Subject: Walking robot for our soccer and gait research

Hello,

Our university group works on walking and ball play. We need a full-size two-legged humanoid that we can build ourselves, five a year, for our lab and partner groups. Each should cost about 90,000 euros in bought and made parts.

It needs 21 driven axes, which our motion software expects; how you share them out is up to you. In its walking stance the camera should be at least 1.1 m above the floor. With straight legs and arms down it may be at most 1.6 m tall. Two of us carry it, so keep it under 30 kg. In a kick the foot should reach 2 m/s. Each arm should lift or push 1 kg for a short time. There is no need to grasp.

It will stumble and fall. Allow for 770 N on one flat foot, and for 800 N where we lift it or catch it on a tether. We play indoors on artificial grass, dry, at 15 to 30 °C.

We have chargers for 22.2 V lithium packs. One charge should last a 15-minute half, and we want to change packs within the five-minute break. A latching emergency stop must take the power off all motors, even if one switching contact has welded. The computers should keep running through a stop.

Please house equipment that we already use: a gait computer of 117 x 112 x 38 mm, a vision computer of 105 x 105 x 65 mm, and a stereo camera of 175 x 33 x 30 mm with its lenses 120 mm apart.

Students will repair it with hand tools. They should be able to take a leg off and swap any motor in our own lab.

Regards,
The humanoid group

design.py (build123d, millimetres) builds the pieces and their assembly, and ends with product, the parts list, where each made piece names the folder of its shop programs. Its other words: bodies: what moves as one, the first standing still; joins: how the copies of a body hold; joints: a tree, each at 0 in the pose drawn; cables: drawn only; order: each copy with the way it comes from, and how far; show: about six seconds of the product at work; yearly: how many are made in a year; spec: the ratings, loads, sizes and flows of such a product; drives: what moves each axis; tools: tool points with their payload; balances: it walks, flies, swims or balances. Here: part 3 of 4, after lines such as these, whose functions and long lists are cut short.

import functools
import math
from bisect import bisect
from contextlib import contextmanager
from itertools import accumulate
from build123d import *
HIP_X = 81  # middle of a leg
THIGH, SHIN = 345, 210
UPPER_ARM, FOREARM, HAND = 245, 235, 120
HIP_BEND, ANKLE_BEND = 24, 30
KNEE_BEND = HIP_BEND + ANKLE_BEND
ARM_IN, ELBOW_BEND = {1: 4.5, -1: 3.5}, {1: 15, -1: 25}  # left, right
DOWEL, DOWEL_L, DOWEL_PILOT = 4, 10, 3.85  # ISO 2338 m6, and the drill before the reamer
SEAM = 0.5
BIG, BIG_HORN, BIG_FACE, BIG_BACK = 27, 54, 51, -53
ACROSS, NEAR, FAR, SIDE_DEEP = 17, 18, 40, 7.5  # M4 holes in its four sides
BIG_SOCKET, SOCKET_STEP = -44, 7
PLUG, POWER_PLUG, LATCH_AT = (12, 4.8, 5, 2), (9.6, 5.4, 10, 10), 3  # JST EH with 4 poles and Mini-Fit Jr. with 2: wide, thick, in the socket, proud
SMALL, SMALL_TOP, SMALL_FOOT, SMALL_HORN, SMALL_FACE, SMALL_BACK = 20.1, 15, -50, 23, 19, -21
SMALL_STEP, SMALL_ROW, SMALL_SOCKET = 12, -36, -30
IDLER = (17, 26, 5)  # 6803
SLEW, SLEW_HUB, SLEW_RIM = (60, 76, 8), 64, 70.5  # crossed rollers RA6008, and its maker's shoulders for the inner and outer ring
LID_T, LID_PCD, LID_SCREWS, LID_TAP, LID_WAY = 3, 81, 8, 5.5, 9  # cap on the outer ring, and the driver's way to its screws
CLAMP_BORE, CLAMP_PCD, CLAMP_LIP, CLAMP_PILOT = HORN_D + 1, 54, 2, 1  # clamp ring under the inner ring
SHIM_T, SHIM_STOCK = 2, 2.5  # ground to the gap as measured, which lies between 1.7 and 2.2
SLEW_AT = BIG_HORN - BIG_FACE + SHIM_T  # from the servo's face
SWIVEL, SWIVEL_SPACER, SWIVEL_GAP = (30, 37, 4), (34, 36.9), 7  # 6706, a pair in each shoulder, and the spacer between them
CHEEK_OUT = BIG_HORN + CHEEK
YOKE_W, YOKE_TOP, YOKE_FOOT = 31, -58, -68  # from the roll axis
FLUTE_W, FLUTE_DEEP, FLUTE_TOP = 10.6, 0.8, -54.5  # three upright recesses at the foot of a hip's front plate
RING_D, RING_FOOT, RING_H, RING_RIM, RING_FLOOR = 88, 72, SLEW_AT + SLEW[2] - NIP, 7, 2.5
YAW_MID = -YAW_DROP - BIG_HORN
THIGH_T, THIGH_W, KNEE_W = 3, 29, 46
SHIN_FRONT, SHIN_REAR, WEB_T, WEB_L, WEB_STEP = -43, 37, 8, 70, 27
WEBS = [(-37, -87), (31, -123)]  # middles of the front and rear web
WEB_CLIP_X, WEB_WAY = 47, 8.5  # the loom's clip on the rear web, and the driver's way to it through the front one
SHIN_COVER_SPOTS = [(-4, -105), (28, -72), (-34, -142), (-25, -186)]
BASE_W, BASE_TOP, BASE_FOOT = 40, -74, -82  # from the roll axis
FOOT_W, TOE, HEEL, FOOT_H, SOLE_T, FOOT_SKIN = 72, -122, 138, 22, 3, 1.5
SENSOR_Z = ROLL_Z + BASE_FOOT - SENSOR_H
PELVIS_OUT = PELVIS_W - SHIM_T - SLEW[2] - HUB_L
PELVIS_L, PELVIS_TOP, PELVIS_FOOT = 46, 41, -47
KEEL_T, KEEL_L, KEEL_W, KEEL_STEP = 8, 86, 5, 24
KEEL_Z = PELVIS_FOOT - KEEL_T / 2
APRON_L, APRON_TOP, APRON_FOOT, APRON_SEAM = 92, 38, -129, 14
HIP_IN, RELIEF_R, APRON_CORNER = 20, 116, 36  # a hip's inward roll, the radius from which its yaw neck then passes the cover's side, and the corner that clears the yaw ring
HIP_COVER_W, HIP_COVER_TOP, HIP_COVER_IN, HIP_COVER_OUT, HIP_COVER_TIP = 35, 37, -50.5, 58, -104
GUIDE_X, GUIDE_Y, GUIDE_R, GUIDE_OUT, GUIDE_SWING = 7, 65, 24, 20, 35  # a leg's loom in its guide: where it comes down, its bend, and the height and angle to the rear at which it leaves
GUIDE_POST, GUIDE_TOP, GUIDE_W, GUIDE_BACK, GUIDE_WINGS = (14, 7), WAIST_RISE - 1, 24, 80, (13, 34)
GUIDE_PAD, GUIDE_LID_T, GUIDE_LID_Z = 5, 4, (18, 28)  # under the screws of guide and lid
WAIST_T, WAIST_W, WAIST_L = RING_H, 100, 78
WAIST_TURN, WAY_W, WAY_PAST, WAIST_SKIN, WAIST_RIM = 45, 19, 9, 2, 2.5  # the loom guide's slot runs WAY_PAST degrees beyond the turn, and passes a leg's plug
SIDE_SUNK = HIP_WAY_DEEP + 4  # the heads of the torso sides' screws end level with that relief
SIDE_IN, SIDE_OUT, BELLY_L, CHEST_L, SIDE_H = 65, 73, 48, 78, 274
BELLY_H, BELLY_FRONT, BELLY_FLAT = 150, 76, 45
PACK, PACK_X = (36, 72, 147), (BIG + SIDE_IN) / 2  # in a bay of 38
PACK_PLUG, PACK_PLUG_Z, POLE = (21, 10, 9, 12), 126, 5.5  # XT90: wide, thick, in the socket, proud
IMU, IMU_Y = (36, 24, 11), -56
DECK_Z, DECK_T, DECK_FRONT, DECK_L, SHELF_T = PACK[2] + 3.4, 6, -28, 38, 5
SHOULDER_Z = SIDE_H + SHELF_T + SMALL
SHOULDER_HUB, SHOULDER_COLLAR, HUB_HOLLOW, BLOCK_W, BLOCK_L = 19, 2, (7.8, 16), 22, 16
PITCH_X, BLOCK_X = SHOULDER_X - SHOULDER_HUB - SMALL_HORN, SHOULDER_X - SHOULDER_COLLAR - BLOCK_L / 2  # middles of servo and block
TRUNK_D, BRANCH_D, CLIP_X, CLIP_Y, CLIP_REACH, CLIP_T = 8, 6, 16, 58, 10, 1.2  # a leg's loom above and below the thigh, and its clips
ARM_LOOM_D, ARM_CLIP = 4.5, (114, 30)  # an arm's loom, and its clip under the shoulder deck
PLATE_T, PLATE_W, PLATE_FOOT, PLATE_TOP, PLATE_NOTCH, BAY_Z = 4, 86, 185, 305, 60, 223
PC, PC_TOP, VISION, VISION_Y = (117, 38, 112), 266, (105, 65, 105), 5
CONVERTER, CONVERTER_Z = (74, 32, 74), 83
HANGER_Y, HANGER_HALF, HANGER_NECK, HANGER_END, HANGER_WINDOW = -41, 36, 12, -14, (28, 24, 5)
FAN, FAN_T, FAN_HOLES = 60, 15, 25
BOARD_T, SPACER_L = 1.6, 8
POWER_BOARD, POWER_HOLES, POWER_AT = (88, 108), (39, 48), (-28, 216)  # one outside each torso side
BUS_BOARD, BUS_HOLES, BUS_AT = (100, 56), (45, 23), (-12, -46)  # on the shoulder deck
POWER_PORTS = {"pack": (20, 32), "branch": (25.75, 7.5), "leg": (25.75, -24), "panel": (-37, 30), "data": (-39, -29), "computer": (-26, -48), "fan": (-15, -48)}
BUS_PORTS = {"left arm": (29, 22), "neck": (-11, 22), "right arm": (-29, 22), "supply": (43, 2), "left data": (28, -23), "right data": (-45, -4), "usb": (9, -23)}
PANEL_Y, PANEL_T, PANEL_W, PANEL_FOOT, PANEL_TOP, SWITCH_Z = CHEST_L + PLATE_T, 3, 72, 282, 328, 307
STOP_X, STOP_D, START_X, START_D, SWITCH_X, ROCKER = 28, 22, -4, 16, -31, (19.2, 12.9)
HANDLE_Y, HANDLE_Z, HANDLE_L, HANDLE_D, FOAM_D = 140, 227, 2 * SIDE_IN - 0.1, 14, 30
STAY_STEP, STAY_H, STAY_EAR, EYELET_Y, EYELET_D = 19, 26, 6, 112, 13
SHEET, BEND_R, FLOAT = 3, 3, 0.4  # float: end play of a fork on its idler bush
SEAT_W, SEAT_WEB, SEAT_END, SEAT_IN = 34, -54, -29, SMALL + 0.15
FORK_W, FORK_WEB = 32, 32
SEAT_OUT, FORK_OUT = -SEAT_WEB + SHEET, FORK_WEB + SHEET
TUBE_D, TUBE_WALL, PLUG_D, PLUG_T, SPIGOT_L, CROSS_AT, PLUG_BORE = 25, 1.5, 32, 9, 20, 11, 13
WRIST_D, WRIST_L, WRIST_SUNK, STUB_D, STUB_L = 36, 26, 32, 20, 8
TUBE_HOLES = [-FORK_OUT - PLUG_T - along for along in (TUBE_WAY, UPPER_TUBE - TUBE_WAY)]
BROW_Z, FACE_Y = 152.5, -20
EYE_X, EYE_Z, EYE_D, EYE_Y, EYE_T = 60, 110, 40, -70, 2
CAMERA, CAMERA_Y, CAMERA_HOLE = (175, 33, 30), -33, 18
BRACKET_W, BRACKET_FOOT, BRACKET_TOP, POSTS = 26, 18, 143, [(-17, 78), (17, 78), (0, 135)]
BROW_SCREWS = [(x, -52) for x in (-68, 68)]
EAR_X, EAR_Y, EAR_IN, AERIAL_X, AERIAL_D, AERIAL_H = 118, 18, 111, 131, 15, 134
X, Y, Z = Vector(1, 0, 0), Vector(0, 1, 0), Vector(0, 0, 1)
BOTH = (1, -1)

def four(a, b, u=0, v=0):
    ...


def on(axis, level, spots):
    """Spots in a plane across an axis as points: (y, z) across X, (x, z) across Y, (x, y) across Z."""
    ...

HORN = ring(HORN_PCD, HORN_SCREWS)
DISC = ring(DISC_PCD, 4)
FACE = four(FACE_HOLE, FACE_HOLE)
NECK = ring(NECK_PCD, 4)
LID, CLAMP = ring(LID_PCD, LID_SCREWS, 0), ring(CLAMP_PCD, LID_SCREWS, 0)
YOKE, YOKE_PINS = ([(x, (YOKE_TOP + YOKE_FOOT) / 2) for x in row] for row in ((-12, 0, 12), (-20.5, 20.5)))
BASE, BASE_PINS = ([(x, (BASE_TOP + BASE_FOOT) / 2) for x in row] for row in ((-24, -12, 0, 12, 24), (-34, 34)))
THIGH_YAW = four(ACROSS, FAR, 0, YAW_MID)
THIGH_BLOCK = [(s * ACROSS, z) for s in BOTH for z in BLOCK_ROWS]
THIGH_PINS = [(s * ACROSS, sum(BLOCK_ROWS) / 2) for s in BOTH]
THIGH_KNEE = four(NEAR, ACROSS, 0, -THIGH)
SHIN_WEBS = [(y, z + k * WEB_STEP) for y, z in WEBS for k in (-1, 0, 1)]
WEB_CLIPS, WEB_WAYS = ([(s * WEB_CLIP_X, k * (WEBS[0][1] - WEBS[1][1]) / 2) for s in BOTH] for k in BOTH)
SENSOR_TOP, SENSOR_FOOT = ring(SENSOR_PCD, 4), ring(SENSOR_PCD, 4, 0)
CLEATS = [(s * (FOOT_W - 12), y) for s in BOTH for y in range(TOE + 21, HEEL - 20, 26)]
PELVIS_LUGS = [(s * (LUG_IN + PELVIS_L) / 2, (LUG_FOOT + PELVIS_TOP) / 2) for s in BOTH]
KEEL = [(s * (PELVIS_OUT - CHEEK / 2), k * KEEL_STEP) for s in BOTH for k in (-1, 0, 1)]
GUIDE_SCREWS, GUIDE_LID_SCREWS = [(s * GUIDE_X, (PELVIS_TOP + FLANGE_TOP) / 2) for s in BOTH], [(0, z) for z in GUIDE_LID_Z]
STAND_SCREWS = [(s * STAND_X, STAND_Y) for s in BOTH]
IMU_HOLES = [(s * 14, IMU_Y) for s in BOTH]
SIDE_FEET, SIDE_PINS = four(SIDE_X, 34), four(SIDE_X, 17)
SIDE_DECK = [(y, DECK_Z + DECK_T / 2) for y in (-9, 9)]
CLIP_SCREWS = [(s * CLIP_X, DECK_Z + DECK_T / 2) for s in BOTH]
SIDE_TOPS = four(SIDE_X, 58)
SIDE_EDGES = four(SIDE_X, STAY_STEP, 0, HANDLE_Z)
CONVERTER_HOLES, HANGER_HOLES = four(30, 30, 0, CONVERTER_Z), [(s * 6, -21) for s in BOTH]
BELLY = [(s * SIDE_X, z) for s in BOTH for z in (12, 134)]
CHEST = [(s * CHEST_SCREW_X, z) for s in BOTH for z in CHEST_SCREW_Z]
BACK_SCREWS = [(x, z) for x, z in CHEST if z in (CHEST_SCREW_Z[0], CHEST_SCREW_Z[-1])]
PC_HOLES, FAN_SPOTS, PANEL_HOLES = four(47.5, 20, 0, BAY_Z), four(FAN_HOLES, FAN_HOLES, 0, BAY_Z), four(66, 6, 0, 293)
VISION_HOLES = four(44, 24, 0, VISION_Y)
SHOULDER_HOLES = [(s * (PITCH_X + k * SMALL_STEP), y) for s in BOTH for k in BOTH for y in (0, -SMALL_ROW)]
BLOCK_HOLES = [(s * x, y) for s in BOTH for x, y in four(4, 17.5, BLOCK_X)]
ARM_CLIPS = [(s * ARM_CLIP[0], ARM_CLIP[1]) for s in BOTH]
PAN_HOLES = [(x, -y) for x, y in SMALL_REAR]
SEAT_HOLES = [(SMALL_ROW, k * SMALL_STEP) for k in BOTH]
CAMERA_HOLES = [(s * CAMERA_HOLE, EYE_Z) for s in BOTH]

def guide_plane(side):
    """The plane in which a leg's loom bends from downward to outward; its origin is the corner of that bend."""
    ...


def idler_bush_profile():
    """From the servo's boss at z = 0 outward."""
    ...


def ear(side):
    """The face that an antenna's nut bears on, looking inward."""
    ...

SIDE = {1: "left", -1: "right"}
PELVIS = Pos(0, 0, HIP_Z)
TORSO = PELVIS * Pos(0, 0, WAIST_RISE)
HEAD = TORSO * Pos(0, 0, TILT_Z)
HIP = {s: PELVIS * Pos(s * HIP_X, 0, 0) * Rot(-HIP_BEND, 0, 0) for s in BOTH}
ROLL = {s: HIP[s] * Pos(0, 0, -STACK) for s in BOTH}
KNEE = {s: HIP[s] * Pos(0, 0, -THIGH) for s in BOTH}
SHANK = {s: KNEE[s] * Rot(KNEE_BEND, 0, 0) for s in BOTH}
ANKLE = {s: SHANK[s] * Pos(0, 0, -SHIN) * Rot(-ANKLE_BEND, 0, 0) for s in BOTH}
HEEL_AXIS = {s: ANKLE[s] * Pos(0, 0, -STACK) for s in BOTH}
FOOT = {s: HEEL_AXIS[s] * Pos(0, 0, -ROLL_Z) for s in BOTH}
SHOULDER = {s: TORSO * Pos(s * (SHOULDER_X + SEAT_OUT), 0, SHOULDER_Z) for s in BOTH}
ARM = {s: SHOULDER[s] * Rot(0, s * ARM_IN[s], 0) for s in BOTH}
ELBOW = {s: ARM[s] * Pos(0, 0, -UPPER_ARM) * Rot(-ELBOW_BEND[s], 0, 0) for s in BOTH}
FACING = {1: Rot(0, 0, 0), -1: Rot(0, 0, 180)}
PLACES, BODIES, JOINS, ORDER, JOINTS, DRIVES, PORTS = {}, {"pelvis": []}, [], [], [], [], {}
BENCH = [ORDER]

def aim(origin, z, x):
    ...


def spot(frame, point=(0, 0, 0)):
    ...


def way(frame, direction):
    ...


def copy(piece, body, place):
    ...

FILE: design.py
def step(names, frame=None, out=None, travel=60):
    BENCH[-1].append({"put": names} if out is None else {"put": names, "from": way(frame, out), "travel": travel})


def put(piece, body, frame, out=None, travel=60, at=Pos()):
    """One copy at frame * at, which comes in from out, a direction in that frame."""
    name = copy(piece, body, frame * at)
    step([name], frame, out, travel)
    return name


def screws(piece, body, frame, points, out, travel=30):
    names = [copy(piece, body, frame * Plane(p, z_dir=out).location) for p in points]
    step(names, frame, out, travel)
    return names


@contextmanager
def group(name):
    """What is built aside first."""
    BENCH.append([])
    yield
    ORDER.append({"group": name, "steps": BENCH.pop()})


def servo(piece, joint, on_body, moves, case_body, place, horn, frame, axis, travel, out=None, socket=1):
    """A servo with its horn, and the joint that it drives about axis through travel."""
    large = piece == "Leg servo"
    names = [copy(piece, case_body, place), copy(piece + " horn", moves if case_body == on_body else on_body, horn)]
    step(names, frame, out, 130 if large else 80)
    JOINTS.append({"name": joint, "type": "hinge", "on": on_body, "moves": moves, "at": spot(place), "axis": way(frame, axis), "range": list(travel)})
    DRIVES.append({"joint": joint, "by": names, "brake": False, **({"rated": 25, "peak": 50, "speed": 160} if large else {"rated": 2.8, "peak": 8.4, "speed": 270})})
    big_socket = lambda s: place * aim((BIG, s * SOCKET_STEP, BIG_SOCKET), X, Y)
    plugs = {"Power plug": big_socket(1), "Bus plug": big_socket(-1)} if large else {"Bus plug": place * aim((socket * SOCKET_STEP, SMALL_SOCKET, SMALL_BACK), -Z, X)}
    PORTS[joint] = (case_body, names[0], plugs)


def plug_in(*joints):
    for body, host, plugs in (PORTS[joint] for joint in joints):
        JOINS.extend([put(piece, body, mount, Z, 12), host, "snap"] for piece, mount in plugs.items())


def dowels(host, body, frame, points, out, deep=DOWEL_L / 2):
    JOINS.extend([name, host, "press"] for name in screws("Dowel", body, frame, [p - out * deep for p in points], out, 15))


def clip(piece, fixing, body, frame, point, out, toward, *onward):
    """A P-clip screwed down at point; its loom runs on the side toward. onward: further moves of its way out, where it lies inside a link."""
    name = put(piece, body, frame, out, 15, aim(point, out.cross(toward), -toward))
    if onward:
        BENCH[-1][-1] = {"put": [name], "path": [list(Vector(way(frame, move)) * move.length) for move in (out * 15, *onward)]}
    screws(fixing, body, frame, [point + out * 2 * CLIP_T], out, 20)


def bearing(size, place, inner_body, outer_body):
    """Both rings; gives the outer one."""
    names = [copy(f"Bearing {size} inner ring", inner_body, place), copy(f"Bearing {size} outer ring", outer_body, place)]
    step(names, place, Z, 20)
    return names[1]


def housing_screws(body, face):
    """A bearing's housing is screwed down on its servo's pilot."""
    screws("Flat screw M3x8", body, face, on(Z, RING_FLOOR, FACE), Z)

def slewing(joint, hub, hub_place, face, horn, case_body, horn_body):
    """A crossed-roller bearing is clamped on its hub at the bench, then in its housing; each ring of screws is drawn up crosswise to 0.45 N m.
    The shim is ground between the two: to the horn's depth under the housing's shoulder, less what the hub stands out of the outer ring."""
    under, over = face * Pos(0, 0, SLEW_AT), face * Pos(0, 0, SLEW_AT + SLEW[2])
    with group(f"{joint} hub"):
        bearing("RA6008", under, horn_body, case_body)
        put("Bearing cap", case_body, over, Z, 20)
        step([copy(hub, horn_body, hub_place)], face, Z)
        put("Clamp ring", horn_body, horn, -Z, 20, Pos(0, 0, BIG_HORN + SHIM_T))
        screws("Flat screw M2.5x8", horn_body, horn, on(Z, BIG_HORN + SHIM_T - CLAMP_LIP, CLAMP), -Z, 15)
    put("Horn shim", horn_body, horn, Z, 20, Pos(0, 0, BIG_HORN))
    step([f"@{joint} hub"], face, Z)
    screws("Flat screw M2.5x8", case_body, over, on(Z, LID_T, LID), Z)


def idler(frame, out, case_body, plate_body, plate):
    """Bearing, pin and screw on the back of a large servo."""
    place = frame * Plane(out * (CHEEK_OUT - IDLER[2]), z_dir=out).location
    JOINS.append([bearing(6803, place, case_body, plate_body), plate, "press"])
    put("Idler pin", case_body, place, Z, 20, Pos(0, 0, IDLER[2]))
    screws("Flat screw M5x20", case_body, place, [Z * (IDLER[2] + 2)], Z)


def horn_screws(body, horn, travel=20):
    screws("Cap screw M3x12", body, horn, on(Z, CHEEK_OUT, HORN), Z, travel)


def build_leg(s):
    hip, yoke, thigh, shin, ankle, foot = (f"{SIDE[s]} {link}" for link in ("hip", "yoke", "thigh", "shin", "ankle", "foot"))
    h, r, k, n, a, u, f, name = HIP[s], ROLL[s], KNEE[s], SHANK[s], ANKLE[s], HEEL_AXIS[s], FOOT[s], SIDE[s].capitalize()
    pitch_horn, roll_horn = PELVIS * aim(X * s * HIP_X, -s * X, Z), r * aim((0, 0, 0), -Y, -Z)
    knee_horn, ankle_horn, heel_horn = n * aim((0, 0, 0), s * X, -Z), n * aim(Z * -SHIN, s * X, Z), u * aim((0, 0, 0), -Y, -Z)
    making_way = {"left shoulder roll": 30, "right shoulder roll": 30, f"{SIDE[-s]} hip roll": 25}  # the hands and the other leg, for a hip's whole range
    with group(hip):
        put("Cross plate", hip, h)
        servo("Leg servo", f"{hip} pitch", "pelvis", hip, hip, h * aim((0, 0, 0), -s * X, Y), pitch_horn, h, -X, (-30 - HIP_BEND, 80 - HIP_BEND), Z)
        screws("Cap screw M4x10", hip, h, on(Z, -BIG - 4, four(FAR, ACROSS)), -Z)
        servo("Leg servo", f"{hip} roll", hip, yoke, hip, r * aim((0, 0, 0), -Y, -s * X), roll_horn, h, -s * Y, (-HIP_IN, 30), -Z)
        JOINTS[-1]["after"] = making_way
        screws("Cap screw M4x10", hip, h, on(Z, -BIG - 4, four(ACROSS, FAR)), Z)
        put(f"{name} hip cover", hip, h, Z, 150)
        for e in BOTH:
            screws("Cap screw M4x10", hip, h, on(Y, e * (HIP_COVER_W - 4), [(-e * s * FAR, j * ACROSS) for j in BOTH]), e * Y)
        pitch_face = h * aim(X * -s * BIG_FACE, -s * X, Y)
        put("Yaw ring", hip, pitch_face, Z)
        housing_screws(hip, pitch_face)
    with group(ankle):
        put("Cross plate", ankle, a)
        servo("Leg servo", f"{ankle} pitch", shin, ankle, ankle, a * aim((0, 0, 0), s * X, Y), ankle_horn, a, -X, (-45 - ANKLE_BEND, 55 - ANKLE_BEND), Z)
        screws("Cap screw M4x10", ankle, a, on(Z, -BIG - 4, four(FAR, ACROSS)), -Z)
        servo("Leg servo", f"{ankle} roll", ankle, foot, ankle, u * aim((0, 0, 0), -Y, -s * X), heel_horn, a, -s * Y, (-20, 20), -Z)
        screws("Cap screw M4x10", ankle, a, on(Z, -BIG - 4, four(ACROSS, FAR)), Z)
    with group(foot):
        plate = put("Foot plate", foot, f)
        put("Foot cover", foot, f, Z)
        screws("Button screw M3x6", foot, f, on(Z, FOOT_H, CLEATS), Z)
        put("Foot sensor", foot, f, Z, at=Pos(0, 0, SENSOR_Z))
        screws("Flat screw M4x12", foot, f, on(Z, SOLE_T, SENSOR_FOOT), -Z)
        JOINS.append([put("Sole", foot, f, -Z), plate, "glue"])
        base = put("Ankle base", foot, u, Z)
        screws("Cap screw M4x10", foot, u, on(Z, BASE_TOP - 4, SENSOR_TOP), Z)
        for e in BOTH:
            dowels(base, foot, u, on(Y, e * BIG_HORN, BASE_PINS), e * Y)
        put("Ankle horn plate", foot, u, -Y)
        screws("Flat screw M4x12", foot, u, on(Y, -CHEEK_OUT, BASE), -Y)
    with group(f"{thigh} block"):
        block = put("Thigh block", thigh, h)
        for e in BOTH:
            dowels(block, thigh, h, on(Y, e * BIG, THIGH_PINS), e * Y, DOWEL_L - THIGH_T)
    with group(f"{SIDE[s]} leg"):
        yaw, face = h * Pos(0, 0, YAW_MID), h * Pos(0, 0, YAW_MID + BIG_FACE)
        servo("Leg servo", f"{hip} yaw", yoke, thigh, thigh, yaw * aim((0, 0, 0), Z, -s * X), yaw, h, s * Z, (-60, 60))
        JOINTS[-1]["after"] = {**making_way, f"{hip} roll": 20}
        put("Yaw ring", thigh, face, Z)
        housing_screws(thigh, face)
        slewing(f"{hip} yaw", "Yaw neck", yaw * Pos(0, 0, BIG_HORN + SHIM_T), face, yaw, thigh, yoke)
        horn_screws(yoke, yaw, 70)
        base = put("Yoke base", yoke, r, Z)
        screws("Cap screw M4x12", yoke, r, on(Z, YOKE_TOP - 4, NECK), Z)
        for e in BOTH:
            dowels(base, yoke, r, on(Y, e * BIG_HORN, YOKE_PINS), e * Y)
        put("Thigh plate", thigh, h, -Y, at=FACING[-1])
        screws("Button screw M4x8", thigh, h, on(Y, -BIG - THIGH_T, THIGH_YAW), -Y)
        step([f"@{thigh} block"], h, Y)
        screws("Button screw M4x8", thigh, h, on(Y, -BIG - THIGH_T, THIGH_BLOCK), -Y)
        servo("Leg servo", f"{SIDE[s]} knee", thigh, shin, thigh, k * aim((0, 0, 0), s * X, Z), knee_horn, h, X, (-KNEE_BEND, 135 - KNEE_BEND), Y)
        screws("Button screw M4x8", thigh, h, on(Y, -BIG - THIGH_T, THIGH_KNEE), -Y)
        put("Thigh plate", thigh, h, Y)
        screws("Button screw M4x8", thigh, h, on(Y, BIG + THIGH_T, THIGH_YAW + THIGH_BLOCK + THIGH_KNEE), Y)
        put("Kneecap", thigh, k, -Z, 80, FACING[s])
        screws("Cap screw M4x12", thigh, k, on(Z, -BIG - 6, four(NEAR, ACROSS)), -Z)
        put("Hip horn plate", yoke, r, -Y)
        screws("Flat screw M4x12", yoke, r, on(Y, FLUTE_DEEP - CHEEK_OUT, YOKE), -Y)
        step([f"@{hip}"], r, Y, 150)
        horn_screws(yoke, roll_horn)
        plate = put("Hip idler plate", yoke, r, Y)
        screws("Flat screw M4x12", yoke, r, on(Y, CHEEK_OUT, YOKE), Y)
        idler(r, Y, hip, yoke, plate)
        slewing(f"{hip} pitch", "Pelvis side", PELVIS * FACING[s], pitch_face, pitch_horn, hip, "pelvis")
        horn_screws("pelvis", pitch_horn)
        put(f"{name} shin horn plate", shin, n, s * X)
        horn_screws(shin, knee_horn)
        put("Shin web", shin, n, -s * X, 120, Pos(0, *WEBS[0]))
        put("Shin web", shin, n, -s * X, 120, Pos(0, *WEBS[1]) * FACING[-1])
        screws("Flat screw M4x12", shin, n, on(X, s * CHEEK_OUT, SHIN_WEBS), s * X)
        step([f"@{ankle}"], n, -s * X, 130)
        horn_screws(shin, ankle_horn)
        plate = put(f"{name} shin idler plate", shin, n, -s * X)
        screws("Flat screw M4x12", shin, n, on(X, -s * CHEEK_OUT, SHIN_WEBS), -s * X)
        idler(n, -s * X, thigh, shin, plate)
        idler(a, -s * X, ankle, shin, plate)
        step([f"@{foot}"], u, -Y, 220)
        horn_screws(foot, heel_horn)
        plate = put("Ankle idler plate", foot, u, Y)
        screws("Flat screw M4x12", foot, u, on(Y, CHEEK_OUT, BASE), Y)
        idler(u, Y, ankle, foot, plate)
        # the finished loom is laid from the hip down, its ankle plugs through the shin plate's upper window; then it is plugged, and the clips close round it
        plug_in(f"{hip} pitch", f"{hip} roll", f"{hip} yaw", f"{SIDE[s]} knee", f"{ankle} pitch", f"{ankle} roll")
        clip("Cable clip", "Cap screw M4x16", hip, h, Vector(-s * NEAR, HIP_COVER_W, ACROSS), Y, -Z)
        clip("Cable clip", "Button screw M4x8", thigh, h, Vector(-s * BIG, ACROSS, YAW_MID - NEAR), -s * X, -Y)
        clip("Small cable clip", "Button screw M4x8", shin, n, Vector(-s * WEB_CLIP_X, WEBS[1][0] - WEB_T / 2, WEBS[1][1] + WEB_CLIPS[0][1]), -Y, s * X, Z * 35, X * -s * 60)
        clip("Small cable clip", "Button screw M4x8", ankle, a, Vector(-s * NEAR, BIG, ACROSS), Y, s * X)
        for e in BOTH:
            put(f"{SIDE[e].capitalize()} shin shell", shin, n, e * X, 90)
            screws("Cap screw M3x8", shin, n, on(X, e * (CHEEK_OUT + 2), SHIN_COVER_SPOTS), e * X)


def seat_on(body, place, fixing="Cap screw M2.5x6"):
    """A servo seat, screwed by its web to a horn, hub or tube plug."""
    put("Servo seat", body, place, Y)
    screws(fixing, body, place, on(Y, SEAT_WEB, DISC), Y, 40)


def seat_screws(body, place):
    for e in BOTH:
        screws("Cap screw M2.5x8", body, place, on(X, e * (SEAT_IN + SHEET), SEAT_HOLES), e * X, 15)


def fork_screws(case_body, case, fork_body, fork):
    screws("Cap screw M2.5x6", fork_body, fork, on(Z, SMALL_HORN + SHEET, DISC), Z, 15)
    put("Idler bush", case_body, case, -Z, 15, aim(Z * -SMALL_HORN, -Z, X))
    screws("Flat screw M3x10", case_body, case, [Z * (-SMALL_HORN - idler_bush_profile()[-1][1])], -Z, 15)


def bond(tube, end, body, frame, z):
    """A spigot is set in its tube with epoxy, on bare metal; two cross screws clock it and hold it while that cures."""
    JOINS.append([tube, end, "glue"])
    for e in BOTH:
        screws("Button screw M3x6", body, frame, [Vector(0, e * TUBE_D / 2, z)], e * Y, 15)


def along(z, y):
    """A small servo's or fork's turn: its horn toward z, its nose or web toward y."""
    return aim((0, 0, 0), z, y.cross(z))


def build_limb_top(body, frame, fork, tube):
    put("Servo fork", body, fork)
    top = put("Tube plug", body, frame, -Z, at=Pos(0, 0, -FORK_OUT))
    screws("Cap screw M2.5x6", body, fork, on(Y, FORK_WEB, DISC), -Y, 55)
    name = put(tube, body, frame, -Z, at=Pos(0, 0, -FORK_OUT - PLUG_T))
    bond(name, top, body, frame, -FORK_OUT - PLUG_T - CROSS_AT)
    return name


def build_arm(s):
    shoulder, upper, fore = (f"{SIDE[s]} {link}" for link in ("shoulder", "upper arm", "forearm"))
    a, e = ARM[s], ELBOW[s]
    roll, roll_fork = SHOULDER[s] * along(-Y, s * X), a * along(-Y, -Z)
    elbow, elbow_fork, hand = a * Pos(0, 0, -UPPER_ARM) * along(s * X, -Z), e * along(s * X, -Z), e * Pos(0, 0, -FOREARM) * FACING[s]
    with group(f"{SIDE[s]} hand"):
        core = put("Hand core", fore, hand)
        JOINS.append([put("Insert M5", fore, hand, Z, 15, Pos(0, 0, STUB_L)), core, "press"])
        JOINS.append([put("Hand tip", fore, hand, -Z, 130), core, "overmould"])
        wrist = put("Wrist", fore, hand, Z, at=aim((0, 0, 0), -Z, X))
        screws("Cap screw M5x12", fore, hand, [Z * (WRIST_L + SPIGOT_L - WRIST_SUNK)], Z, 55)
    with group(fore):
        tube = build_limb_top(fore, e, elbow_fork, "Forearm tube")
        step([f"@{SIDE[s]} hand"], e, -Z)
        bond(tube, wrist, fore, e, WRIST_L + CROSS_AT - FOREARM)
    with group(upper):
        tube = build_limb_top(upper, a, roll_fork, "Upper arm tube")
        JOINS.extend([name, tube, "snap"] for name in screws("Tube grommet", upper, a, on(Y, TUBE_D / 2, [(0, z) for z in TUBE_HOLES]), Y, 10))
        foot = put("Tube plug", upper, a, -Z, at=aim(Z * (SEAT_OUT - UPPER_ARM), -Z, X))
        bond(tube, foot, upper, a, SEAT_OUT + PLUG_T + CROSS_AT - UPPER_ARM)
        seat_on(upper, elbow)
        servo("Arm servo", f"{SIDE[s]} elbow", upper, fore, upper, elbow, elbow_fork, a, -X, (-ELBOW_BEND[s], 110 - ELBOW_BEND[s]), -Z, socket=s)
        seat_screws(upper, elbow)
        plug_in(f"{SIDE[s]} elbow")
        step([f"@{fore}"], e, -Z)
        fork_screws(upper, elbow, fore, elbow_fork)
    servo("Arm servo", f"{shoulder} roll", shoulder, upper, shoulder, roll, roll_fork, roll, s * Z, (ARM_IN[s] - 10, ARM_IN[s] + 100), Y, socket=-s)
    seat_screws(shoulder, roll)
    plug_in(f"{shoulder} roll")
    step([f"@{upper}"], a, -Z)
    fork_screws(shoulder, roll, upper, roll_fork)


def build_head():
    tilt = HEAD * along(X, Z)
    with group("skull"):
        skull = put("Skull", "head", HEAD)
        JOINS.extend([name, skull, "press"] for name in screws("Insert M3", "head", HEAD, on(Y, CAMERA_Y + SHEET, POSTS), -Y, 10))
        for s in BOTH:
            JOINS.append([put("Antenna nut", "head", HEAD, -s * X, 15, ear(s).location), skull, "press"])
            put("Antenna", "head", HEAD, s * X, 30, Pos(s * AERIAL_X, EAR_Y, EYE_Z) * FACING[s])
    with group("face"):
        face = put("Face", "head", HEAD)
        JOINS.extend([name, face, "press"] for name in screws("Insert M3", "head", HEAD, on(Z, BROW_Z + SEAM / 2, BROW_SCREWS), Z, 10))
        JOINS.extend([name, face, "glue"] for name in screws("Eye window", "head", HEAD, on(Y, EYE_Y, [(s * EYE_X, EYE_Z) for s in BOTH]), -Y))
    with group("head frame"):
        put("Servo fork", "head", tilt)
        put("Head bracket", "head", HEAD, Z)
        screws("Cap screw M2.5x6", "head", tilt, on(Y, FORK_WEB, DISC), -Y, 55)
        put("Stereo camera", "head", HEAD, -Y)
        screws("Cap screw M3x8", "head", HEAD, on(Y, CAMERA_Y + SHEET, CAMERA_HOLES), Y)
    seat_on("neck", tilt)
    servo("Arm servo", "neck tilt", "neck", "head", "neck", tilt, tilt, HEAD, X, (-30, 45), Z, socket=-1)
    seat_screws("neck", tilt)
    plug_in("neck tilt")
    step(["@head frame"], HEAD, Z)
    fork_screws("neck", tilt, "head", tilt)
    step(["@skull"], HEAD, Y, 160)
    screws("Cap screw M3x8", "head", HEAD, on(Y, CAMERA_Y, POSTS), -Y)
    step(["@face"], HEAD, -Y, 90)
    screws("Cap screw M3x8", "head", HEAD, on(Z, BROW_Z + 4, BROW_SCREWS), Z, 45)


def mount_board(piece, plate, holes):
    """A board on four threaded spacers; plate is the face that carries it."""
    screws("Spacer", "torso", plate, on(Z, 0, four(*holes)), Z, 15)
    put(piece, "torso", plate, Z, 20, Pos(0, 0, SPACER_L))
    screws("Button screw M3x6", "torso", plate, on(Z, SPACER_L + BOARD_T, four(*holes)), Z, 20)


POWER_FACE = {s: TORSO * aim((s * SIDE_OUT, *POWER_AT), s * X, Y) for s in BOTH}  # parts outward, heavy sockets to the rear
BUS_FACE = TORSO * Pos(*BUS_AT, SIDE_H + SHELF_T)


def build_shoulders():
    t = TORSO
    for s in BOTH:
        with group(f"{SIDE[s]} shoulder block"):
            frame = t * Pos(0, 0, SHOULDER_Z) * FACING[s]
            block = put("Shoulder block", "torso", frame)
            outer = frame * aim(X * (BLOCK_X + BLOCK_L / 2 - SWIVEL[2]), X, Y)
            JOINS.append([bearing(6706, outer * Pos(0, 0, -SWIVEL_GAP - SWIVEL[2]), f"{SIDE[s]} shoulder", "torso"), block, "press"])
            put("Bearing spacer", "torso", outer, Z, 20, Pos(0, 0, -SWIVEL_GAP))
            JOINS.append([bearing(6706, outer, f"{SIDE[s]} shoulder", "torso"), block, "press"])
    with group("shoulder deck"):
        put("Shoulder deck", "torso", t)
        for s in BOTH:
            shoulder, place = f"{SIDE[s]} shoulder", t * Pos(s * PITCH_X, 0, SHOULDER_Z) * along(s * X, -Y)
            servo("Arm servo", f"{shoulder} pitch", "torso", shoulder, "torso", place, place, t, -X, (-60, 180), Z, socket=s)
            step([f"@{shoulder} block"], t, s * X, 30)
            put("Shoulder hub", shoulder, place, Z, 30, Pos(0, 0, SMALL_HORN))
            seat_on(shoulder, SHOULDER[s] * along(-Y, s * X), "Cap screw M2.5x25")
        place = t * Pos(0, 0, SIDE_H + SHELF_T - SMALL_BACK) * along(Z, -Y)
        servo("Arm servo", "neck pan", "torso", "neck", "torso", place, place, t, Z, (-90, 90), Z)
        screws("Flat screw M3x10", "torso", t, on(Z, SIDE_H, BLOCK_HOLES), -Z)
        screws("Cap screw M2.5x10", "torso", t, on(Z, SIDE_H, SHOULDER_HOLES + PAN_HOLES), -Z)  # last, so that each shoulder servo finds its bearings' axis
        for s, point in zip(BOTH, on(Z, SIDE_H, ARM_CLIPS)):
            clip("Arm cable clip", "Button screw M3x6", "torso", t, point, -Z, s * X)
        plug_in("left shoulder pitch", "right shoulder pitch", "neck pan")


def build_torso():
    t, outside = TORSO, CHEST_L + PLATE_T
    with group("cell deck"):
        put("Cell deck", "torso", t)
        put("Vision computer", "torso", t, Z)
        screws("Flat screw M3x12", "torso", t, on(Z, DECK_Z, VISION_HOLES), -Z)
        put("Converter hanger", "torso", t, -Z)
        screws("Cap screw M3x8", "torso", t, on(Z, DECK_Z - SHEET, HANGER_HOLES), -Z)
        put("Converter", "torso", t, -Y)
        screws("Cap screw M3x8", "torso", t, on(Y, HANGER_Y - 5, CONVERTER_HOLES), -Y, 45)
    build_shoulders()
    with group("front plate"):
        put("Chest plate", "torso", t, at=FACING[-1])
        put("Gait computer", "torso", t, Y)
        screws("Cap screw M3x8", "torso", t, on(Y, -outside, PC_HOLES), -Y)
    with group("back plate"):
        put("Chest plate", "torso", t)
        put("Fan", "torso", t, -Y, at=aim((0, CHEST_L, BAY_Z), -Y, X))
        screws("Flat screw M3x20", "torso", t, on(Y, CHEST_L - FAN_T, FAN_SPOTS), -Y)
    with group("switch panel"):
        panel, face = put("Switch panel", "torso", t), lambda x: t * aim((x, PANEL_Y + PANEL_T, SWITCH_Z), Y, X)
        for piece, x in (("Stop button", STOP_X), ("Start button", START_X)):
            put(piece, "torso", face(x), Z)
            put(piece + " nut", "torso", face(x), -Z, 35, aim(Z * -PANEL_T, -Z, X))
        JOINS.append([put("Main switch", "torso", face(SWITCH_X), Z, 30), panel, "snap"])
    housing = put("Waist plate", "torso", t)
    dowels(housing, "torso", t, on(Z, 0, SIDE_PINS), Z)
    horn = t * aim(Z * BIG_FACE, -Z, Y)
    servo("Leg servo", "waist", "pelvis", "torso", "torso", horn, horn, t, Z, (-WAIST_TURN, WAIST_TURN), Z)
    waist_face = t * aim((0, 0, 0), -Z, X)
    housing_screws("torso", waist_face)
    plug_in("waist")
    screws("Button screw M4x8", "torso", t, on(Z, 0, STAND_SCREWS), Z)
    put("Inertial unit", "torso", t, Z)
    screws("Cap screw M3x16", "torso", t, on(Z, IMU[2], IMU_HOLES), Z)
    for s in BOTH:
        put("Torso side", "torso", t, Z, at=FACING[s])
    screws("Cap screw M4x12", "torso", t, on(Z, SIDE_SUNK - WAIST_T, SIDE_FEET), -Z)
    for s in BOTH:
        screws("Door bush", "torso", t, on(Y, s * (BELLY_L - 6), BELLY), s * Y, 15)
    slewing("waist", "Pelvis block", PELVIS, waist_face * Rot(0, 0, 180 / LID_SCREWS), horn, "torso", "pelvis")
    horn_screws("pelvis", horn, 45)
    step(["@cell deck"], t, -Y, 130)
    for s in BOTH:
        screws("Flat screw M3x16", "torso", t, on(X, s * SIDE_OUT, SIDE_DECK), s * X)
        mount_board("Power board", POWER_FACE[s], POWER_HOLES)
    step(["@shoulder deck"], t, Z)
    screws("Cap screw M4x12", "torso", t, on(Z, SIDE_H + SHELF_T, SIDE_TOPS), Z)
    mount_board("Bus board", BUS_FACE, BUS_HOLES)
    step(["@front plate"], t, -Y)
    screws("Button screw M4x10", "torso", t, on(Y, -outside, SIDE_EDGES), -Y)


def pack_socket(s):
    return aim((s * PACK_X, PACK[1] / 2, PACK_PLUG_Z), Y, X)


def belly_door(s):
    name = "rear door" if s > 0 else "front door"
    with group(name):
        door = put("Belly cover", "torso", TORSO, at=FACING[s])
        JOINS.extend([put("Cell pad", "torso", TORSO, -s * Y, 20, Pos(e * PACK_X, 0, 0) * FACING[s]), door, "glue"] for e in BOTH)
    step([f"@{name}"], TORSO, s * Y)
    screws("Cap screw M3x10", "torso", TORSO, on(Y, s * (BELLY_L + 4), BELLY), s * Y)


def lay_leg_looms():
    """Each leg comes wired. Its plug goes up through the waist plate's slot and out through a torso side's window to the power board; guide and clips then close round the loom. A leg comes off the same way."""
    with group("loom guide"):
        guide = put("Loom guide", "pelvis", PELVIS)
        JOINS.extend([name, guide, "press"] for name in screws("Insert M3", "pelvis", PELVIS, on(Y, GUIDE_Y, GUIDE_LID_SCREWS), Y, 10))
    from_below = [[0, 1.5, 0], [0, 0, -WAIST_T - 2], [0, 60, 0]]
    ORDER.append({"put": ["@loom guide"], "path": from_below})
    screws("Cap screw M3x12", "pelvis", PELVIS, on(Y, PELVIS_L + GUIDE_PAD, GUIDE_SCREWS), Y)
    ORDER.append({"put": [copy("Loom guide lid", "pelvis", PELVIS)], "path": from_below})
    screws("Cap screw M3x8", "pelvis", PELVIS, on(Y, GUIDE_Y + GUIDE_LID_T, GUIDE_LID_SCREWS), Y)
    for s, (x, z) in zip(BOTH, CLIP_SCREWS):
        clip("Cable clip", "Cap screw M3x8", "torso", TORSO, Vector(x, CLIP_Y, z), Y, -s * X)


def close_up():
    t, outside = TORSO, CHEST_L + PLATE_T
    for s in BOTH:
        step([f"@{SIDE[s]} leg"], PELVIS, s * X, 200)
        screws("Flat screw M4x12", "pelvis", PELVIS, on(X, s * PELVIS_OUT, PELVIS_LUGS), s * X)
    put("Keel", "pelvis", PELVIS, -Z, 40)
    screws("Cap screw M3x16", "pelvis", PELVIS, on(Z, PELVIS_FOOT - KEEL_T, KEEL), -Z)
    lay_leg_looms()
    for s, cover in zip(BOTH, ("Pelvis cover", "Rear pelvis cover")):
        put(cover, "pelvis", PELVIS, -s * Y, 110, FACING[s])
        screws("Cap screw M3x8", "pelvis", PELVIS, [Vector(0, -s * (APRON_L - 3), KEEL_Z)], -s * Y)
    for s in BOTH:
        build_arm(s)
    build_head()
    step(["@back plate"], t, Y)  # the other looms are laid first, through the open back
    for s in BOTH:
        put("Handle stay", "torso", t, Y, at=Pos(0, 0, HANDLE_Z) * Rot(0, 90 - 90 * s, 0))
    screws("Button screw M4x20", "torso", t, on(Y, outside + STAY_EAR, SIDE_EDGES), Y)
    step(["@switch panel"], t, Y)
    screws("Button screw M3x6", "torso", t, on(Y, outside + PANEL_T, PANEL_HOLES), Y)
    belly_door(-1)
    for s, shell, spots in ((-1, "Chest shell", CHEST), (1, "Back shell", BACK_SCREWS)):
        put(shell, "torso", t, s * Y, 160, FACING[s])
        screws("Cap screw M3x8", "torso", t, on(Y, s * (outside + 4), spots), s * Y)
    with group("handle"):
        across = t * aim((0, HANDLE_Y, HANDLE_Z), X, Y)
        bar = put("Handle bar", "torso", across)
        JOINS.append([put("Handle grip", "torso", across, Z, 140, Pos(0, 0, 1 - SIDE_IN)), bar, "glue"])
    step(["@handle"], t, Y, 40)
    for s in BOTH:
        screws("Flat screw M5x20", "torso", t, [Vector(s * SIDE_OUT, HANDLE_Y, HANDLE_Z)], s * X)
    for s in BOTH:  # the packs go in last, and are changed through the rear door; each feeds its own side
        with group(f"{SIDE[s]} pack"):
            pack = put("Cell pack", "torso", t, at=Pos(s * PACK_X, 0, 0))
            JOINS.append([put("Pull strap", "torso", t, Y, 15, Pos(s * PACK_X, 0, 0)), pack, "glue"])
        step([f"@{SIDE[s]} pack"], t, Y, 140)
        JOINS.append([put("Pack plug", "torso", t, Y, 15, pack_socket(s)), pack, "press"])  # held by its spring contacts
    belly_door(1)


build_leg(1)
build_leg(-1)
build_torso()
close_up()

# ================================================================ harness
# Supply rails and what hangs on them; left and right each have a pack and a power board of their own, and share only ground:
#   cells    22.2 V, 92 A peak   pack -> XT90 -> power board J1
#   logic    22.2 V, 5 A         fuse F4 -> one pole of the main switch (J4) -> J6: gait computer (left), vision computer (right); J7: fan (right)
#   coils    22.2 V, 0.2 A       logic -> one contact of the stop button -> start button: precharge through 4.7 ohm, and 0.1 s later K1, K2 and K3, which holds them
#   motor    22.2 V, 91 A peak   K1 and K2 in series -> J2: a fuse of 10 A for each leg servo (F5 to F10; 5.5 A rated, 11 A peak), 1 A for the foot sensor (F3)
#                                                    -> J3: 10 A for the waist (F2, used on the left), 30 A for the converter (F1, 25 A peak, used on the right)
#   arms     12 V, 42 A peak     converter -> XT60 -> bus board J1 -> a slow fuse of 5 A for each small servo (5.2 A stalled): left arm J2, right arm J3, neck J4
#   brake    13.3 V, 125 W       the converter takes nothing back: above 13.3 V the bus board switches 1.35 ohm across the 12 V rail, and off again at 13.0;
#                                a time-lag fuse of 3 A (F9) ahead of the resistors passes these pulses, and opens if the brake stays on
#   USB      5 V, 0.9 A          gait computer -> inertial unit, and bus board J5, whose controller runs on it when the 12 V is off; vision computer -> camera
#   RS-485   three lines         bus board J7, J8 -> power board J5 -> left leg; right leg; waist, which shares its line with arms and neck; a TVS array guards each pair at each socket of the bus board
# Stop button or main switch drops all four relays, and the robot sinks down; only the start button closes them again. What the servos feed back
# returns to the packs through a diode across each contact. The bus board reads each side's coils, and the link between K1 and K2, which shows a welded contact.
# Every servo holds its own driver and encoders and has no brake. Each has a pair of cores of its own from its fuse to its plug, which leaves the loom as a tail; only the data pair is spliced there:
#   leg: power board J2 (Mini-Fit Jr., 16 poles) -> hip pitch, hip roll, hip yaw, knee, ankle pitch, ankle roll, foot sensor;  left power board J3 (Mega-Fit) -> waist
#   arm: bus board (Micro-Fit, 8 poles) -> shoulder pitch, shoulder roll, elbow;  neck: bus board -> pan, tilt
# Cores, in thin-wall ETFE: packs 6 mm2; converter input 2.5, on two poles each; converter output 4; a large servo 1.3; a small servo 0.34; foot sensor and data 0.25,
#   but the waist's data pair 1.3 as far as its splice, the least that a Mega-Fit contact crimps
# Plugs at boards, computers, camera, sensors and switches are left out, and each lead runs straight for its plug's length
CABLES = []
RED, DARK = "#6e1c1c rubber", "black rubber"
UP, DOWN, OUT, IN, BACK, FORE = (0, 0, 1), (0, 0, -1), (1, 0, 0), (-1, 0, 0), (0, 1, 0), (0, -1, 0)
MATED = {"XT60": 28, "Micro-Fit": 18, "VH": 17, "XH": 10}  # an upright socket with its plug, over the board
TAIL_RISE = 21  # over a large servo's side


def via(body, frame, side=1):
    """Gives points of a cable on that body, as (x, y, z) and a heading; x is mirrored for the right side."""
    return lambda x, y, z, heading: [body, spot(frame, (side * x, y, z)), way(frame, Vector(side * heading[0], *heading[1:]))]


def turned_back(points):
    return [[body, at, [-c for c in heading]] for body, at, heading in points[::-1]]


def plug(joint, piece="Bus plug"):
    """The end of a tail, in that servo's plug."""
    body, _, plugs = PORTS[joint]
    return [body, spot(plugs[piece], Z * (PLUG if piece == "Bus plug" else POWER_PLUG)[3]), way(plugs[piece], -Z)]


def upright(face, place, kind, shift=0):
    """Out of an upright socket on a board, to the back of its plug."""
    return [["torso", spot(face, (place[0], place[1] + shift, SPACER_L + BOARD_T + high)), way(face, Z)] for high in (0, MATED[kind])]


def sideways(side, port, shift=0):
    """Out of a socket at a power board's rear edge, to the back of its plug."""
    (_, v), edge, (high, long) = POWER_PORTS[port], POWER_BOARD[0] / 2, {"pack": (5.5, 20), "branch": (7, 14), "leg": (5, 12)}[port]
    return [["torso", spot(POWER_FACE[side], (u, v + shift, SPACER_L + BOARD_T + high)), way(POWER_FACE[side], X)] for u in (edge, edge + long)]


def lead(diameter, finish, *points):
    CABLES.append({"d": diameter, "finish": finish, "through": list(points)})


def tails(joint, *start):
    """A large servo's power and data tails: from a splice along its side, the way that the last point heads, and over into the plugs."""
    for piece, size, diameter, colour in (("Power plug", POWER_PLUG, 3.5, RED), ("Bus plug", PLUG, 2, DARK)):
        (body, end, inward), along_side = plug(joint, piece), Vector(start[-1])
        over = Vector(end) - (Vector(inward) + along_side) * (TAIL_RISE - size[3])
        lead(diameter, colour, *start[:-1], [body, spot(Pos(), over), list(along_side)], [body, end, inward])

def wire_leg(s):
    side, h, a = SIDE[s], HIP[s], ANKLE[s]
    torso, hip, thigh = via("torso", TORSO, s), via(f"{side} hip", h, s), via(f"{side} thigh", h, s)
    shin, ankle, foot = via(f"{side} shin", SHANK[s], s), via(f"{side} ankle", a, s), via(f"{side} foot", FOOT[s], s)
    big, small, level = TRUNK_D / 2 + CLIP_T, BRANCH_D / 2 + CLIP_T, POWER_AT[1] + s * POWER_PORTS["leg"][1]
    under_deck = [torso(CLIP_X - CLIP_REACH, CLIP_Y + big, DECK_Z + DECK_T / 2 + k * 5, DOWN) for k in BOTH]
    on_hip = [hip(k * 5 - NEAR, HIP_COVER_W + big, ACROSS - CLIP_REACH, IN) for k in BOTH]
    on_thigh = [thigh(-BIG - big, ACROSS - CLIP_REACH, YAW_MID - NEAR + k * 5, DOWN) for k in BOTH]
    on_shin = [shin(CLIP_REACH - WEB_CLIP_X, WEBS[1][0] - WEB_T / 2 - small, WEBS[1][1] + WEB_CLIPS[0][1] + k * 5, DOWN) for k in BOTH]
    on_ankle = [ankle(CLIP_REACH - NEAR, BIG + small, ACROSS + k * 5, DOWN) for k in BOTH]
    roll_splice, yaw_splice, knee_splice, heel_splice = hip(-48, 44, -20, DOWN), thigh(-35, 26, -219, (0.1, -1, -0.9)), thigh(-39, 7, -275, (-1, 0, -0.9)), ankle(-48, 44, -34, DOWN)
    through_side = [torso(62, 54, level, IN), torso(40, 55, level, (-1, 0.1, 0)) if s > 0 else torso(18, 55, level - 38, (-0.45, 0.1, -1))]
    waist_loop = torso(23, 42, BELLY_H / 2, DOWN)  # a bow inside the belly, which straightens as the waist turns
    pelvis, bend = via("pelvis", PELVIS, s), guide_plane(1)
    in_guide = [pelvis(GUIDE_X, GUIDE_Y, GUIDE_TOP, DOWN)]
    for turn in map(math.radians, (0, 45, 90)):
        in_guide.append(pelvis(*bend.from_local_coords((GUIDE_R * (1 - math.cos(turn)), GUIDE_R * (1 - math.sin(turn)))), tuple(bend.x_dir * math.sin(turn) - Z * math.cos(turn))))
    pitch_loop = [pelvis(70, 100, 20, (1, 0.2, -0.1)), pelvis(102, 94, 14, (0.8, -0.6, -0.3)), pelvis(113, 67, 1, (-0.2, -0.9, -0.4)), hip(15, 44, 11, (-0.9, -0.4, -0.4))]  # behind the hip cover, well under the waist plate
    hip_loop = [hip(-48, 44, -76, DOWN), hip(-46, 64, -110, (0.1, 1, -0.9)), thigh(-40, 88, -152, (0.1, 0, -1)), thigh(-37, 58, -194, (0, -1, -0.7))]
    lead(TRUNK_D, DARK, *sideways(s, "leg"), *through_side, *under_deck, waist_loop, *in_guide, *pitch_loop, *on_hip, roll_splice, *hip_loop, yaw_splice, *on_thigh)
    tails(f"{side} hip pitch", hip(-8, HIP_COVER_W + big, ACROSS - CLIP_REACH, OUT), way(h, s * X))
    tails(f"{side} hip roll", roll_splice, way(h, -Z))
    tails(f"{side} hip yaw", yaw_splice, way(h, -Z))
    knee_loop = [thigh(-61, 9, -303, (-0.4, 0.2, -1)), thigh(-67, 4, -334, (0, 0, -1)), shin(-66, 0, -26, (0.15, 0, -1)), shin(-50, 4, -58, (0.5, 0.3, -1))]
    lead(BRANCH_D, RED, on_thigh[1], knee_splice, *knee_loop, *on_shin, shin(-14, 8, -145, (1, -0.2, -0.3)), ankle(8, 16, 48, (-0.8, 1.35, -0.35)), *on_ankle, ankle(-28, 38, -11, (-1, 0.3, -0.3)), heel_splice)
    for piece, diameter, colour in (("Power plug", 3.5, RED), ("Bus plug", 2, DARK)):
        lead(diameter, colour, knee_splice, plug(f"{side} knee", piece))
        lead(diameter, colour, [*heel_splice[:2], way(a, Y + Z / 3)], plug(f"{side} ankle pitch", piece))
    tails(f"{side} ankle roll", heel_splice, way(a, -Z))
    lead(3, RED, heel_splice, ankle(-50, 46, -82, DOWN), foot(-64, 52, 42, DOWN), foot(-44, 33, 25, (0.8, -0.6, 0)), foot(-30.4, 22.8, 25, (0.8, -0.6, 0)))


def wire_arm(s):
    side = SIDE[s]
    torso, shoulder, arm = via("torso", TORSO, s), via(f"{side} shoulder", TORSO, s), via(f"{side} upper arm", ARM[s], s)
    pitch_splice, roll_splice = torso(60, 6, 315, (0.15, 1, -0.5)), shoulder(160, 50, 268, (0, 0.3, 1))
    over_board = torso(33, -20, 322, (1, 0.4, 0)) if s > 0 else torso(51, -12, 321, (0.7, 1, 0))
    under_deck = [torso(ARM_CLIP[0] + CLIP_REACH, ARM_CLIP[1] + k * 5, SIDE_H - ARM_LOOM_D / 2 - CLIP_T, FORE) for k in BOTH]
    round_servo = [torso(62, 42, 305, (0.5, 1, -0.2)), torso(92, 60, 294, (1, 0.2, -0.6)), torso(116, 56, 277, (1, -0.9, -0.7)), *under_deck]
    pitch_loop = [torso(134, -2, 269.5, (0.8, -1, -0.1)), shoulder(155, -8, 260, (1, 0.45, -0.9)), shoulder(163, 16, 249, (0.05, 1, -0.1))]  # slack for the arm raised overhead
    lead(ARM_LOOM_D, RED, *upright(BUS_FACE, BUS_PORTS[f"{side} arm"], "Micro-Fit"), over_board, pitch_splice)
    lead(ARM_LOOM_D, RED, pitch_splice, *round_servo, *pitch_loop, roll_splice)
    lead(2.5, RED, pitch_splice, plug(f"{side} shoulder pitch"))
    lead(2.5, RED, roll_splice, plug(f"{side} shoulder roll"))
    upper, lower = TUBE_HOLES
    body, _, plugs = PORTS[f"{side} elbow"]
    angled = lambda off, high: [body, spot(plugs["Bus plug"], (0, off, high)), way(plugs["Bus plug"], -Y)]  # the elbow's wires are laid over sideways at their plug
    lead(3.5, RED, roll_splice, shoulder(174, 58, 296, (1, 0.2, 0)), arm(0, 56, upper + 36, (0, -0.5, -1)), arm(0, 22, upper + 9, (0, -1, -0.8)), arm(0, 10.5, upper + 0.5, (0, -1, -0.7)), arm(0, 0, upper - 20, DOWN), arm(0, 0, lower + 20, DOWN), arm(0, 10.5, lower - 0.5, (0, 1, -0.7)), arm(-4, 21, lower - 11, (-0.6, 0.6, -0.8)), arm(-21, 13, -178, (-0.4, -1, -0.5)), angled(20, 2), angled(PLUG[1] / 2, 1.7))


def wire_supply(s):
    """One side's pack, switches, computer and data lead."""
    t, head, face = via("torso", TORSO, s), via("head", HEAD, s), POWER_FACE[s]
    power = lambda port, kind: upright(face, POWER_PORTS[port], kind)
    vision_top, rear = DECK_Z + DECK_T + VISION[2], PACK[1] / 2
    for k in BOTH:
        x, z = PACK_X - k * POLE, POWER_AT[1] + s * POWER_PORTS["pack"][1] + k * POLE
        lead(5, DARK if k == s else RED, *sideways(s, "pack", s * k * POLE), t(69, 62, z, IN), t(x, 63, z - 18 - 6 * (k > 0), DOWN), t(x, 63, PACK_PLUG_Z + 15, DOWN), t(x, rear + PACK_PLUG[3], PACK_PLUG_Z, FORE), t(x, rear - PACK_PLUG[2], PACK_PLUG_Z, FORE))
    bow = [t(30, 42, 344, (1, 0.2, -0.7)), t(62, 20, 330, FORE), t(30, -4, 284, DOWN)]  # the antenna lead's slack for the neck's pan and tilt
    lead(2, DARK, head(EAR_X - 12, EAR_Y, EYE_Z, IN), head(40, 12, 100, IN), head(7, 24, 88, (0, 0.3, -1)), head(7, 28, 22, DOWN), *bow, t(30, -4, vision_top, DOWN))
    if s > 0:
        lead(4, RED, *power("panel", "VH"), t(114, -50, 248, BACK), t(116, 30, 252, BACK), t(98, 68, 274, (-0.6, 0.2, 1)), t(66, 66, 304, IN), t(STOP_X + STOP_D / 2 - 1, 64, SWITCH_Z, IN))
        lead(3, DARK, *power("data", "XH"), t(106, -71, 204, UP), t(102, -66, 282, UP), t(70, -64, 314, IN), *turned_back(upright(BUS_FACE, BUS_PORTS["left data"], "XH")))
        lead(3, RED, *power("computer", "VH"), t(113, -50, 182, UP), t(113, -44, 262, UP), t(96, -52, 294, (-1, -0.4, 0.7)), t(46, -69, PC_TOP + 20, DOWN), t(46, -69, PC_TOP, DOWN))
    else:
        lead(4, RED, *power("panel", "VH"), t(114, -50, 194, (0, 1, 0.5)), t(116, 30, 246, (0, 1, 0.5)), t(98, 68, 274, (-0.6, 0.2, 1)), t(66, 70, 304, IN), t(ROCKER[0] / 2 - SWITCH_X, 74, SWITCH_Z, IN))
        lead(3, DARK, *power("data", "XH"), t(104, -66, 258, UP), t(100, -62, 292, (-0.4, 0.1, 1)), t(72, -54, 314, IN), *turned_back(upright(BUS_FACE, BUS_PORTS["right data"], "XH")))
        lead(3, RED, *power("computer", "VH"), t(110, -50, 276, UP), t(92, -32, 302, (-1, 0.4, 0.1)), t(62, -12, 300, (-1, 0.6, -0.2)), t(46, -4, vision_top + 20, DOWN), t(46, -4, vision_top, DOWN))
        lead(2, RED, *power("fan", "XH"), t(101, -34, 264, BACK), t(100, 36, 258, BACK), t(72, 62, 254, IN), t(FAN / 2, CHEST_L - 5, BAY_Z + 22, IN))


def wire_torso():
    t, head, neck = via("torso", TORSO), via("head", HEAD), via("neck", TORSO)
    vision_top, top, branch = DECK_Z + DECK_T + VISION[2], CONVERTER_Z + CONVERTER[2] / 2, POWER_PORTS["branch"][1]
    waist_splice, neck_splice = t(3, 48, 138, DOWN), t(-36, 8, 304, (0, 1, -0.8))
    lead(4.5, DARK, *sideways(1, "branch"), t(68, 51, POWER_AT[1] + branch, IN), t(28, 48, 219, (-1, 0, -0.3)), t(3, 48, 188, DOWN), waist_splice)
    tails("waist", waist_splice, way(TORSO, -Z))
    lead(6, RED, *sideways(-1, "branch"), t(-70, 49, POWER_AT[1] - branch, OUT), t(-30, 44, 198, (1, 0, -0.7)), t(-4, 54, 154, DOWN), t(-7, 34, 134, FORE), t(-18, -36, 139, FORE), t(-18, -55, top, DOWN))
    for k, colour in zip(BOTH, (DARK, RED)):
        x, y = 18.5 + 3 * k, BUS_AT[1] + BUS_PORTS["supply"][1] + 3.6 * k
        lead(4, colour, t(x, -52, top, UP), t(x, -34, 154, UP), t(57 + 3 * k, -34, 262, UP), t(59 + 3 * k, y + 7, 316, UP), *turned_back(upright(BUS_FACE, BUS_PORTS["supply"], "XT60", 3.6 * k)))
    lead(4, DARK, *upright(BUS_FACE, BUS_PORTS["neck"], "Micro-Fit"), t(-31, -12, 320, (-0.4, 1, -0.1)), neck_splice)
    lead(2.5, DARK, neck_splice, t(-34, 28, 278, (0.2, 0.2, -1)), t(-20, 30, 267, OUT), plug("neck pan"))
    lead(3, DARK, neck_splice, t(-36, 40, 296, BACK), t(-42, 52, 318, (0, -0.5, 1)), t(-46, 22, 328, (-0.2, -1, 0)), neck(-42, 0, 338, (0.5, -0.7, 0.9)), plug("neck tilt"))
    lead(3, DARK, head(34, CAMERA_Y, EYE_Z, BACK), head(20, 5, 108, (-0.6, 1, -0.2)), head(0, 28, 80, DOWN), head(0, 29, 22, DOWN), t(16, 54, 330, (1, 0.1, -0.5)), t(42, 26, 296, DOWN), t(42, 26, vision_top, DOWN))
    lead(3, DARK, t(46, -46, PC_TOP, UP), t(46, -46, PC_TOP + 20, UP), t(46, -25, 306, BACK), t(46, -4, vision_top + 24, DOWN), t(46, -4, vision_top, DOWN))
    lead(3, DARK, t(0, IMU_Y, IMU[2], UP), t(31, -58, 50, UP), t(31, -58, PC_TOP - PC[2], UP))
    lead(3, DARK, *upright(BUS_FACE, BUS_PORTS["usb"], "XH"), t(20, -60, 320, OUT), t(46, -58, PC_TOP + 24, DOWN), t(46, -58, PC_TOP, DOWN))
    for a, b in ((STOP_X - STOP_D / 2 + 1, START_X + START_D / 2 - 1), (START_X - START_D / 2 + 1, SWITCH_X + ROCKER[0] / 2)):
        lead(4, RED, t(a, 70, SWITCH_Z, IN), t(b, 71, SWITCH_Z, IN))


for s in BOTH:
    wire_leg(s)
    wire_arm(s)
    wire_supply(s)
wire_torso()


# ================================================================ what is made and what is bought
BLACK, WHITE = "#26262a anodised aluminium", "#ebe8df paint"
STRONG, PLAIN, BENT = "aluminium 7075-T6", "aluminium 6061-T6", "aluminium 5052-H32"
MADE = {
    **dict.fromkeys(["Cross plate", "Hip horn plate", "Hip idler plate", "Yoke base", "Left shin horn plate", "Right shin horn plate", "Left shin idler plate", "Right shin idler plate", "Ankle horn plate", "Ankle idler plate", "Ankle base", "Pelvis side", "Pelvis block", "Clamp ring"], (STRONG, BLACK)),
    **dict.fromkeys(["Yaw neck", "Thigh plate", "Thigh block", "Shin web", "Foot plate", "Keel", "Waist plate", "Torso side", "Cell deck", "Shoulder deck", "Chest plate", "Tube plug", "Wrist", "Upper arm tube", "Forearm tube"], (PLAIN, BLACK)),
    **dict.fromkeys(["Shoulder block", "Bearing spacer", "Shoulder hub", "Switch panel", "Handle stay", "Handle bar"], (PLAIN, BLACK)),
    **dict.fromkeys(["Servo seat", "Servo fork", "Head bracket", "Converter hanger"], (BENT, BLACK)),
    **dict.fromkeys(["Kneecap", "Left shin shell", "Right shin shell", "Left hip cover", "Right hip cover", "Pelvis cover", "Rear pelvis cover", "Chest shell", "Back shell", "Skull"], ("PA12", WHITE)),
    "Belly cover": ("PA12", "#141417 paint"), "Face": ("PA12", "#303033 paint"), **dict.fromkeys(["Hand core", "Loom guide", "Loom guide lid"], ("PA12", "white plastic")),
    "Yaw ring": (PLAIN, WHITE), "Bearing cap": (PLAIN, WHITE), "Horn shim": ("stainless steel 430", "stainless steel"), "Idler pin": ("stainless steel 303", "stainless steel"), "Idler bush": ("phosphor bronze", "bronze"),
    "Sole": ("rubber NBR", "black rubber"), "Foot cover": ("ABS", "#26262a plastic"), "Cell pad": ("foam", "black foam"), "Hand tip": ("silicone", "#dcc48c plastic"), "Eye window": ("acrylic", "#4d3512 plastic"),
    "Power board": ("FR4", "green plastic"), "Bus board": ("FR4", "green plastic"),
}
LARGE = "smart servo actuator PH54-100, 24 V 100 W, 501:1 cycloidal reducer, output bearing, two encoders and driver"
LITTLE = "smart servo actuator MX-106, 12 V 60 W, 225:1 gearbox, absolute encoder and driver"
CROSSED, THIN = "crossed-roller bearing RA6008, sealed, 60 x 76 x 8", "thin-section ball bearing 6706, 30 x 37 x 4"
BOUGHT = {  # name, finish, material, grams
    "Leg servo": (LARGE, "#1c1c1f paint", "aluminium", 660), "Leg servo horn": (LARGE, "#3a3a3e paint", "steel", 80),
    "Arm servo": (LITTLE, "black plastic", "PA6-GF30", 141), "Arm servo horn": (LITTLE, "aluminium", "aluminium", 12),
    "Bus plug": ("JST EHR-4 plug with four poles, the servos' own bus connector", "white plastic", "PA6", 0.5),
    "Power plug": ("Molex Mini-Fit Jr. plug with two poles and 13 A contacts, the large servo's own power connector", "white plastic", "PA6", 1.5),
    "Bearing RA6008 inner ring": (CROSSED, "steel", "steel", 38), "Bearing RA6008 outer ring": (CROSSED, "steel", "steel", 52),
    "Bearing 6706 inner ring": (THIN, "steel", "steel", 3), "Bearing 6706 outer ring": (THIN, "steel", "steel", 4),
    "Foot sensor": ("six-axis force and torque sensor 76 x 18, 24 V RS-485", "#2c2c30 paint", "aluminium", 200),
    "Inertial unit": ("inertial measurement unit 36 x 24 x 11, USB 5 V", "#b02a20 paint", "aluminium", 17),
    "Cell pack": ("lithium battery pack 6S 22.2 V 6 Ah, 60 A and 120 A for 10 s, with its own fuse, protection board, thermistor and XT90 socket", "#27458c plastic", "plastic", 830),
    "Gait computer": ("mini PC 117 x 112 x 38, 12 to 26 V 28 W, with its own blower", "#4a4d52 paint", "aluminium", 480),
    "Vision computer": ("GPU computer 105 x 105 x 65, 12 to 26 V 30 W, with its own blower", "#2b2d30 paint", "aluminium", 670),
    "Converter": ("DC-DC converter 24 V to 12 V, 40 A and 48 A for 10 s, current-limited", "aluminium", "aluminium", 290),
    "Fan": ("fan 60 x 15, 24 V 2 W, 35 m3/h", "black plastic", "PBT", 35),
    "Stereo camera": ("stereo depth camera 175 x 30 x 33, USB 5 V", "black plastic", "aluminium", 160),
    "Antenna": ("dipole antenna 2.4 and 5 GHz with bulkhead stud", "black plastic", "ABS", 22),
    "Stop button": ("emergency stop button 22 mm, latching, two normally closed contacts with positive opening, 24 V 6 A", "red plastic", "PA6", 32), "Stop button nut": ("ring nut M22 x 1", "black plastic", "PA6", 2),
    "Start button": ("push button 16 mm, momentary, two normally open contacts, 24 V 6 A", "green plastic", "PA6", 9), "Start button nut": ("ring nut M16 x 1", "black plastic", "PA6", 1),
    "Main switch": ("snap-in rocker switch, two poles, 24 V 10 A", "black plastic", "PA6", 6),
    "Tube grommet": ("split rubber cable grommet for a hole of 14, bore 11.5", "black rubber", "rubber", 0.4),
    "Pack plug": ("XT90 plug, 90 A", "yellow plastic", "PA6", 8),
    "Cable clip": ("nylon P-clip, cable clamp for a lead of 8", "black plastic", "PA6", 0.8), "Small cable clip": ("nylon P-clip, cable clamp for a lead of 6", "black plastic", "PA6", 0.6),
    "Arm cable clip": ("nylon P-clip, cable clamp for a lead of 4.5", "black plastic", "PA6", 0.5),
    "Spacer": ("hexagon spacer M3 x 8 with a stud and a tapped hole", "aluminium", "aluminium", 0.5),
    "Door bush": ("threaded insert, M5 outside and M3 inside, 6 long", "stainless steel", "steel", 0.6),
    "Pull strap": ("self-adhesive pull loop of webbing, 12 wide", "#c0281e plastic", "PA6", 1.5),
    "Handle grip": ("foam rubber grip tube 14 x 30 x 128", "black foam", "foam", 11),
}
STANDARD = {"Bearing 6803 inner ring": "BEARING 6803", "Bearing 6803 outer ring": "BEARING 6803", "Insert M3": "INSERT M3x5", "Insert M5": "INSERT M5x8", "Antenna nut": "ISO4035 M6", "Dowel": f"ISO2338 {DOWEL}x{DOWEL_L}"}
NORMS = {"Cap": "ISO4762", "Button": "ISO7380", "Flat": "ISO10642"}
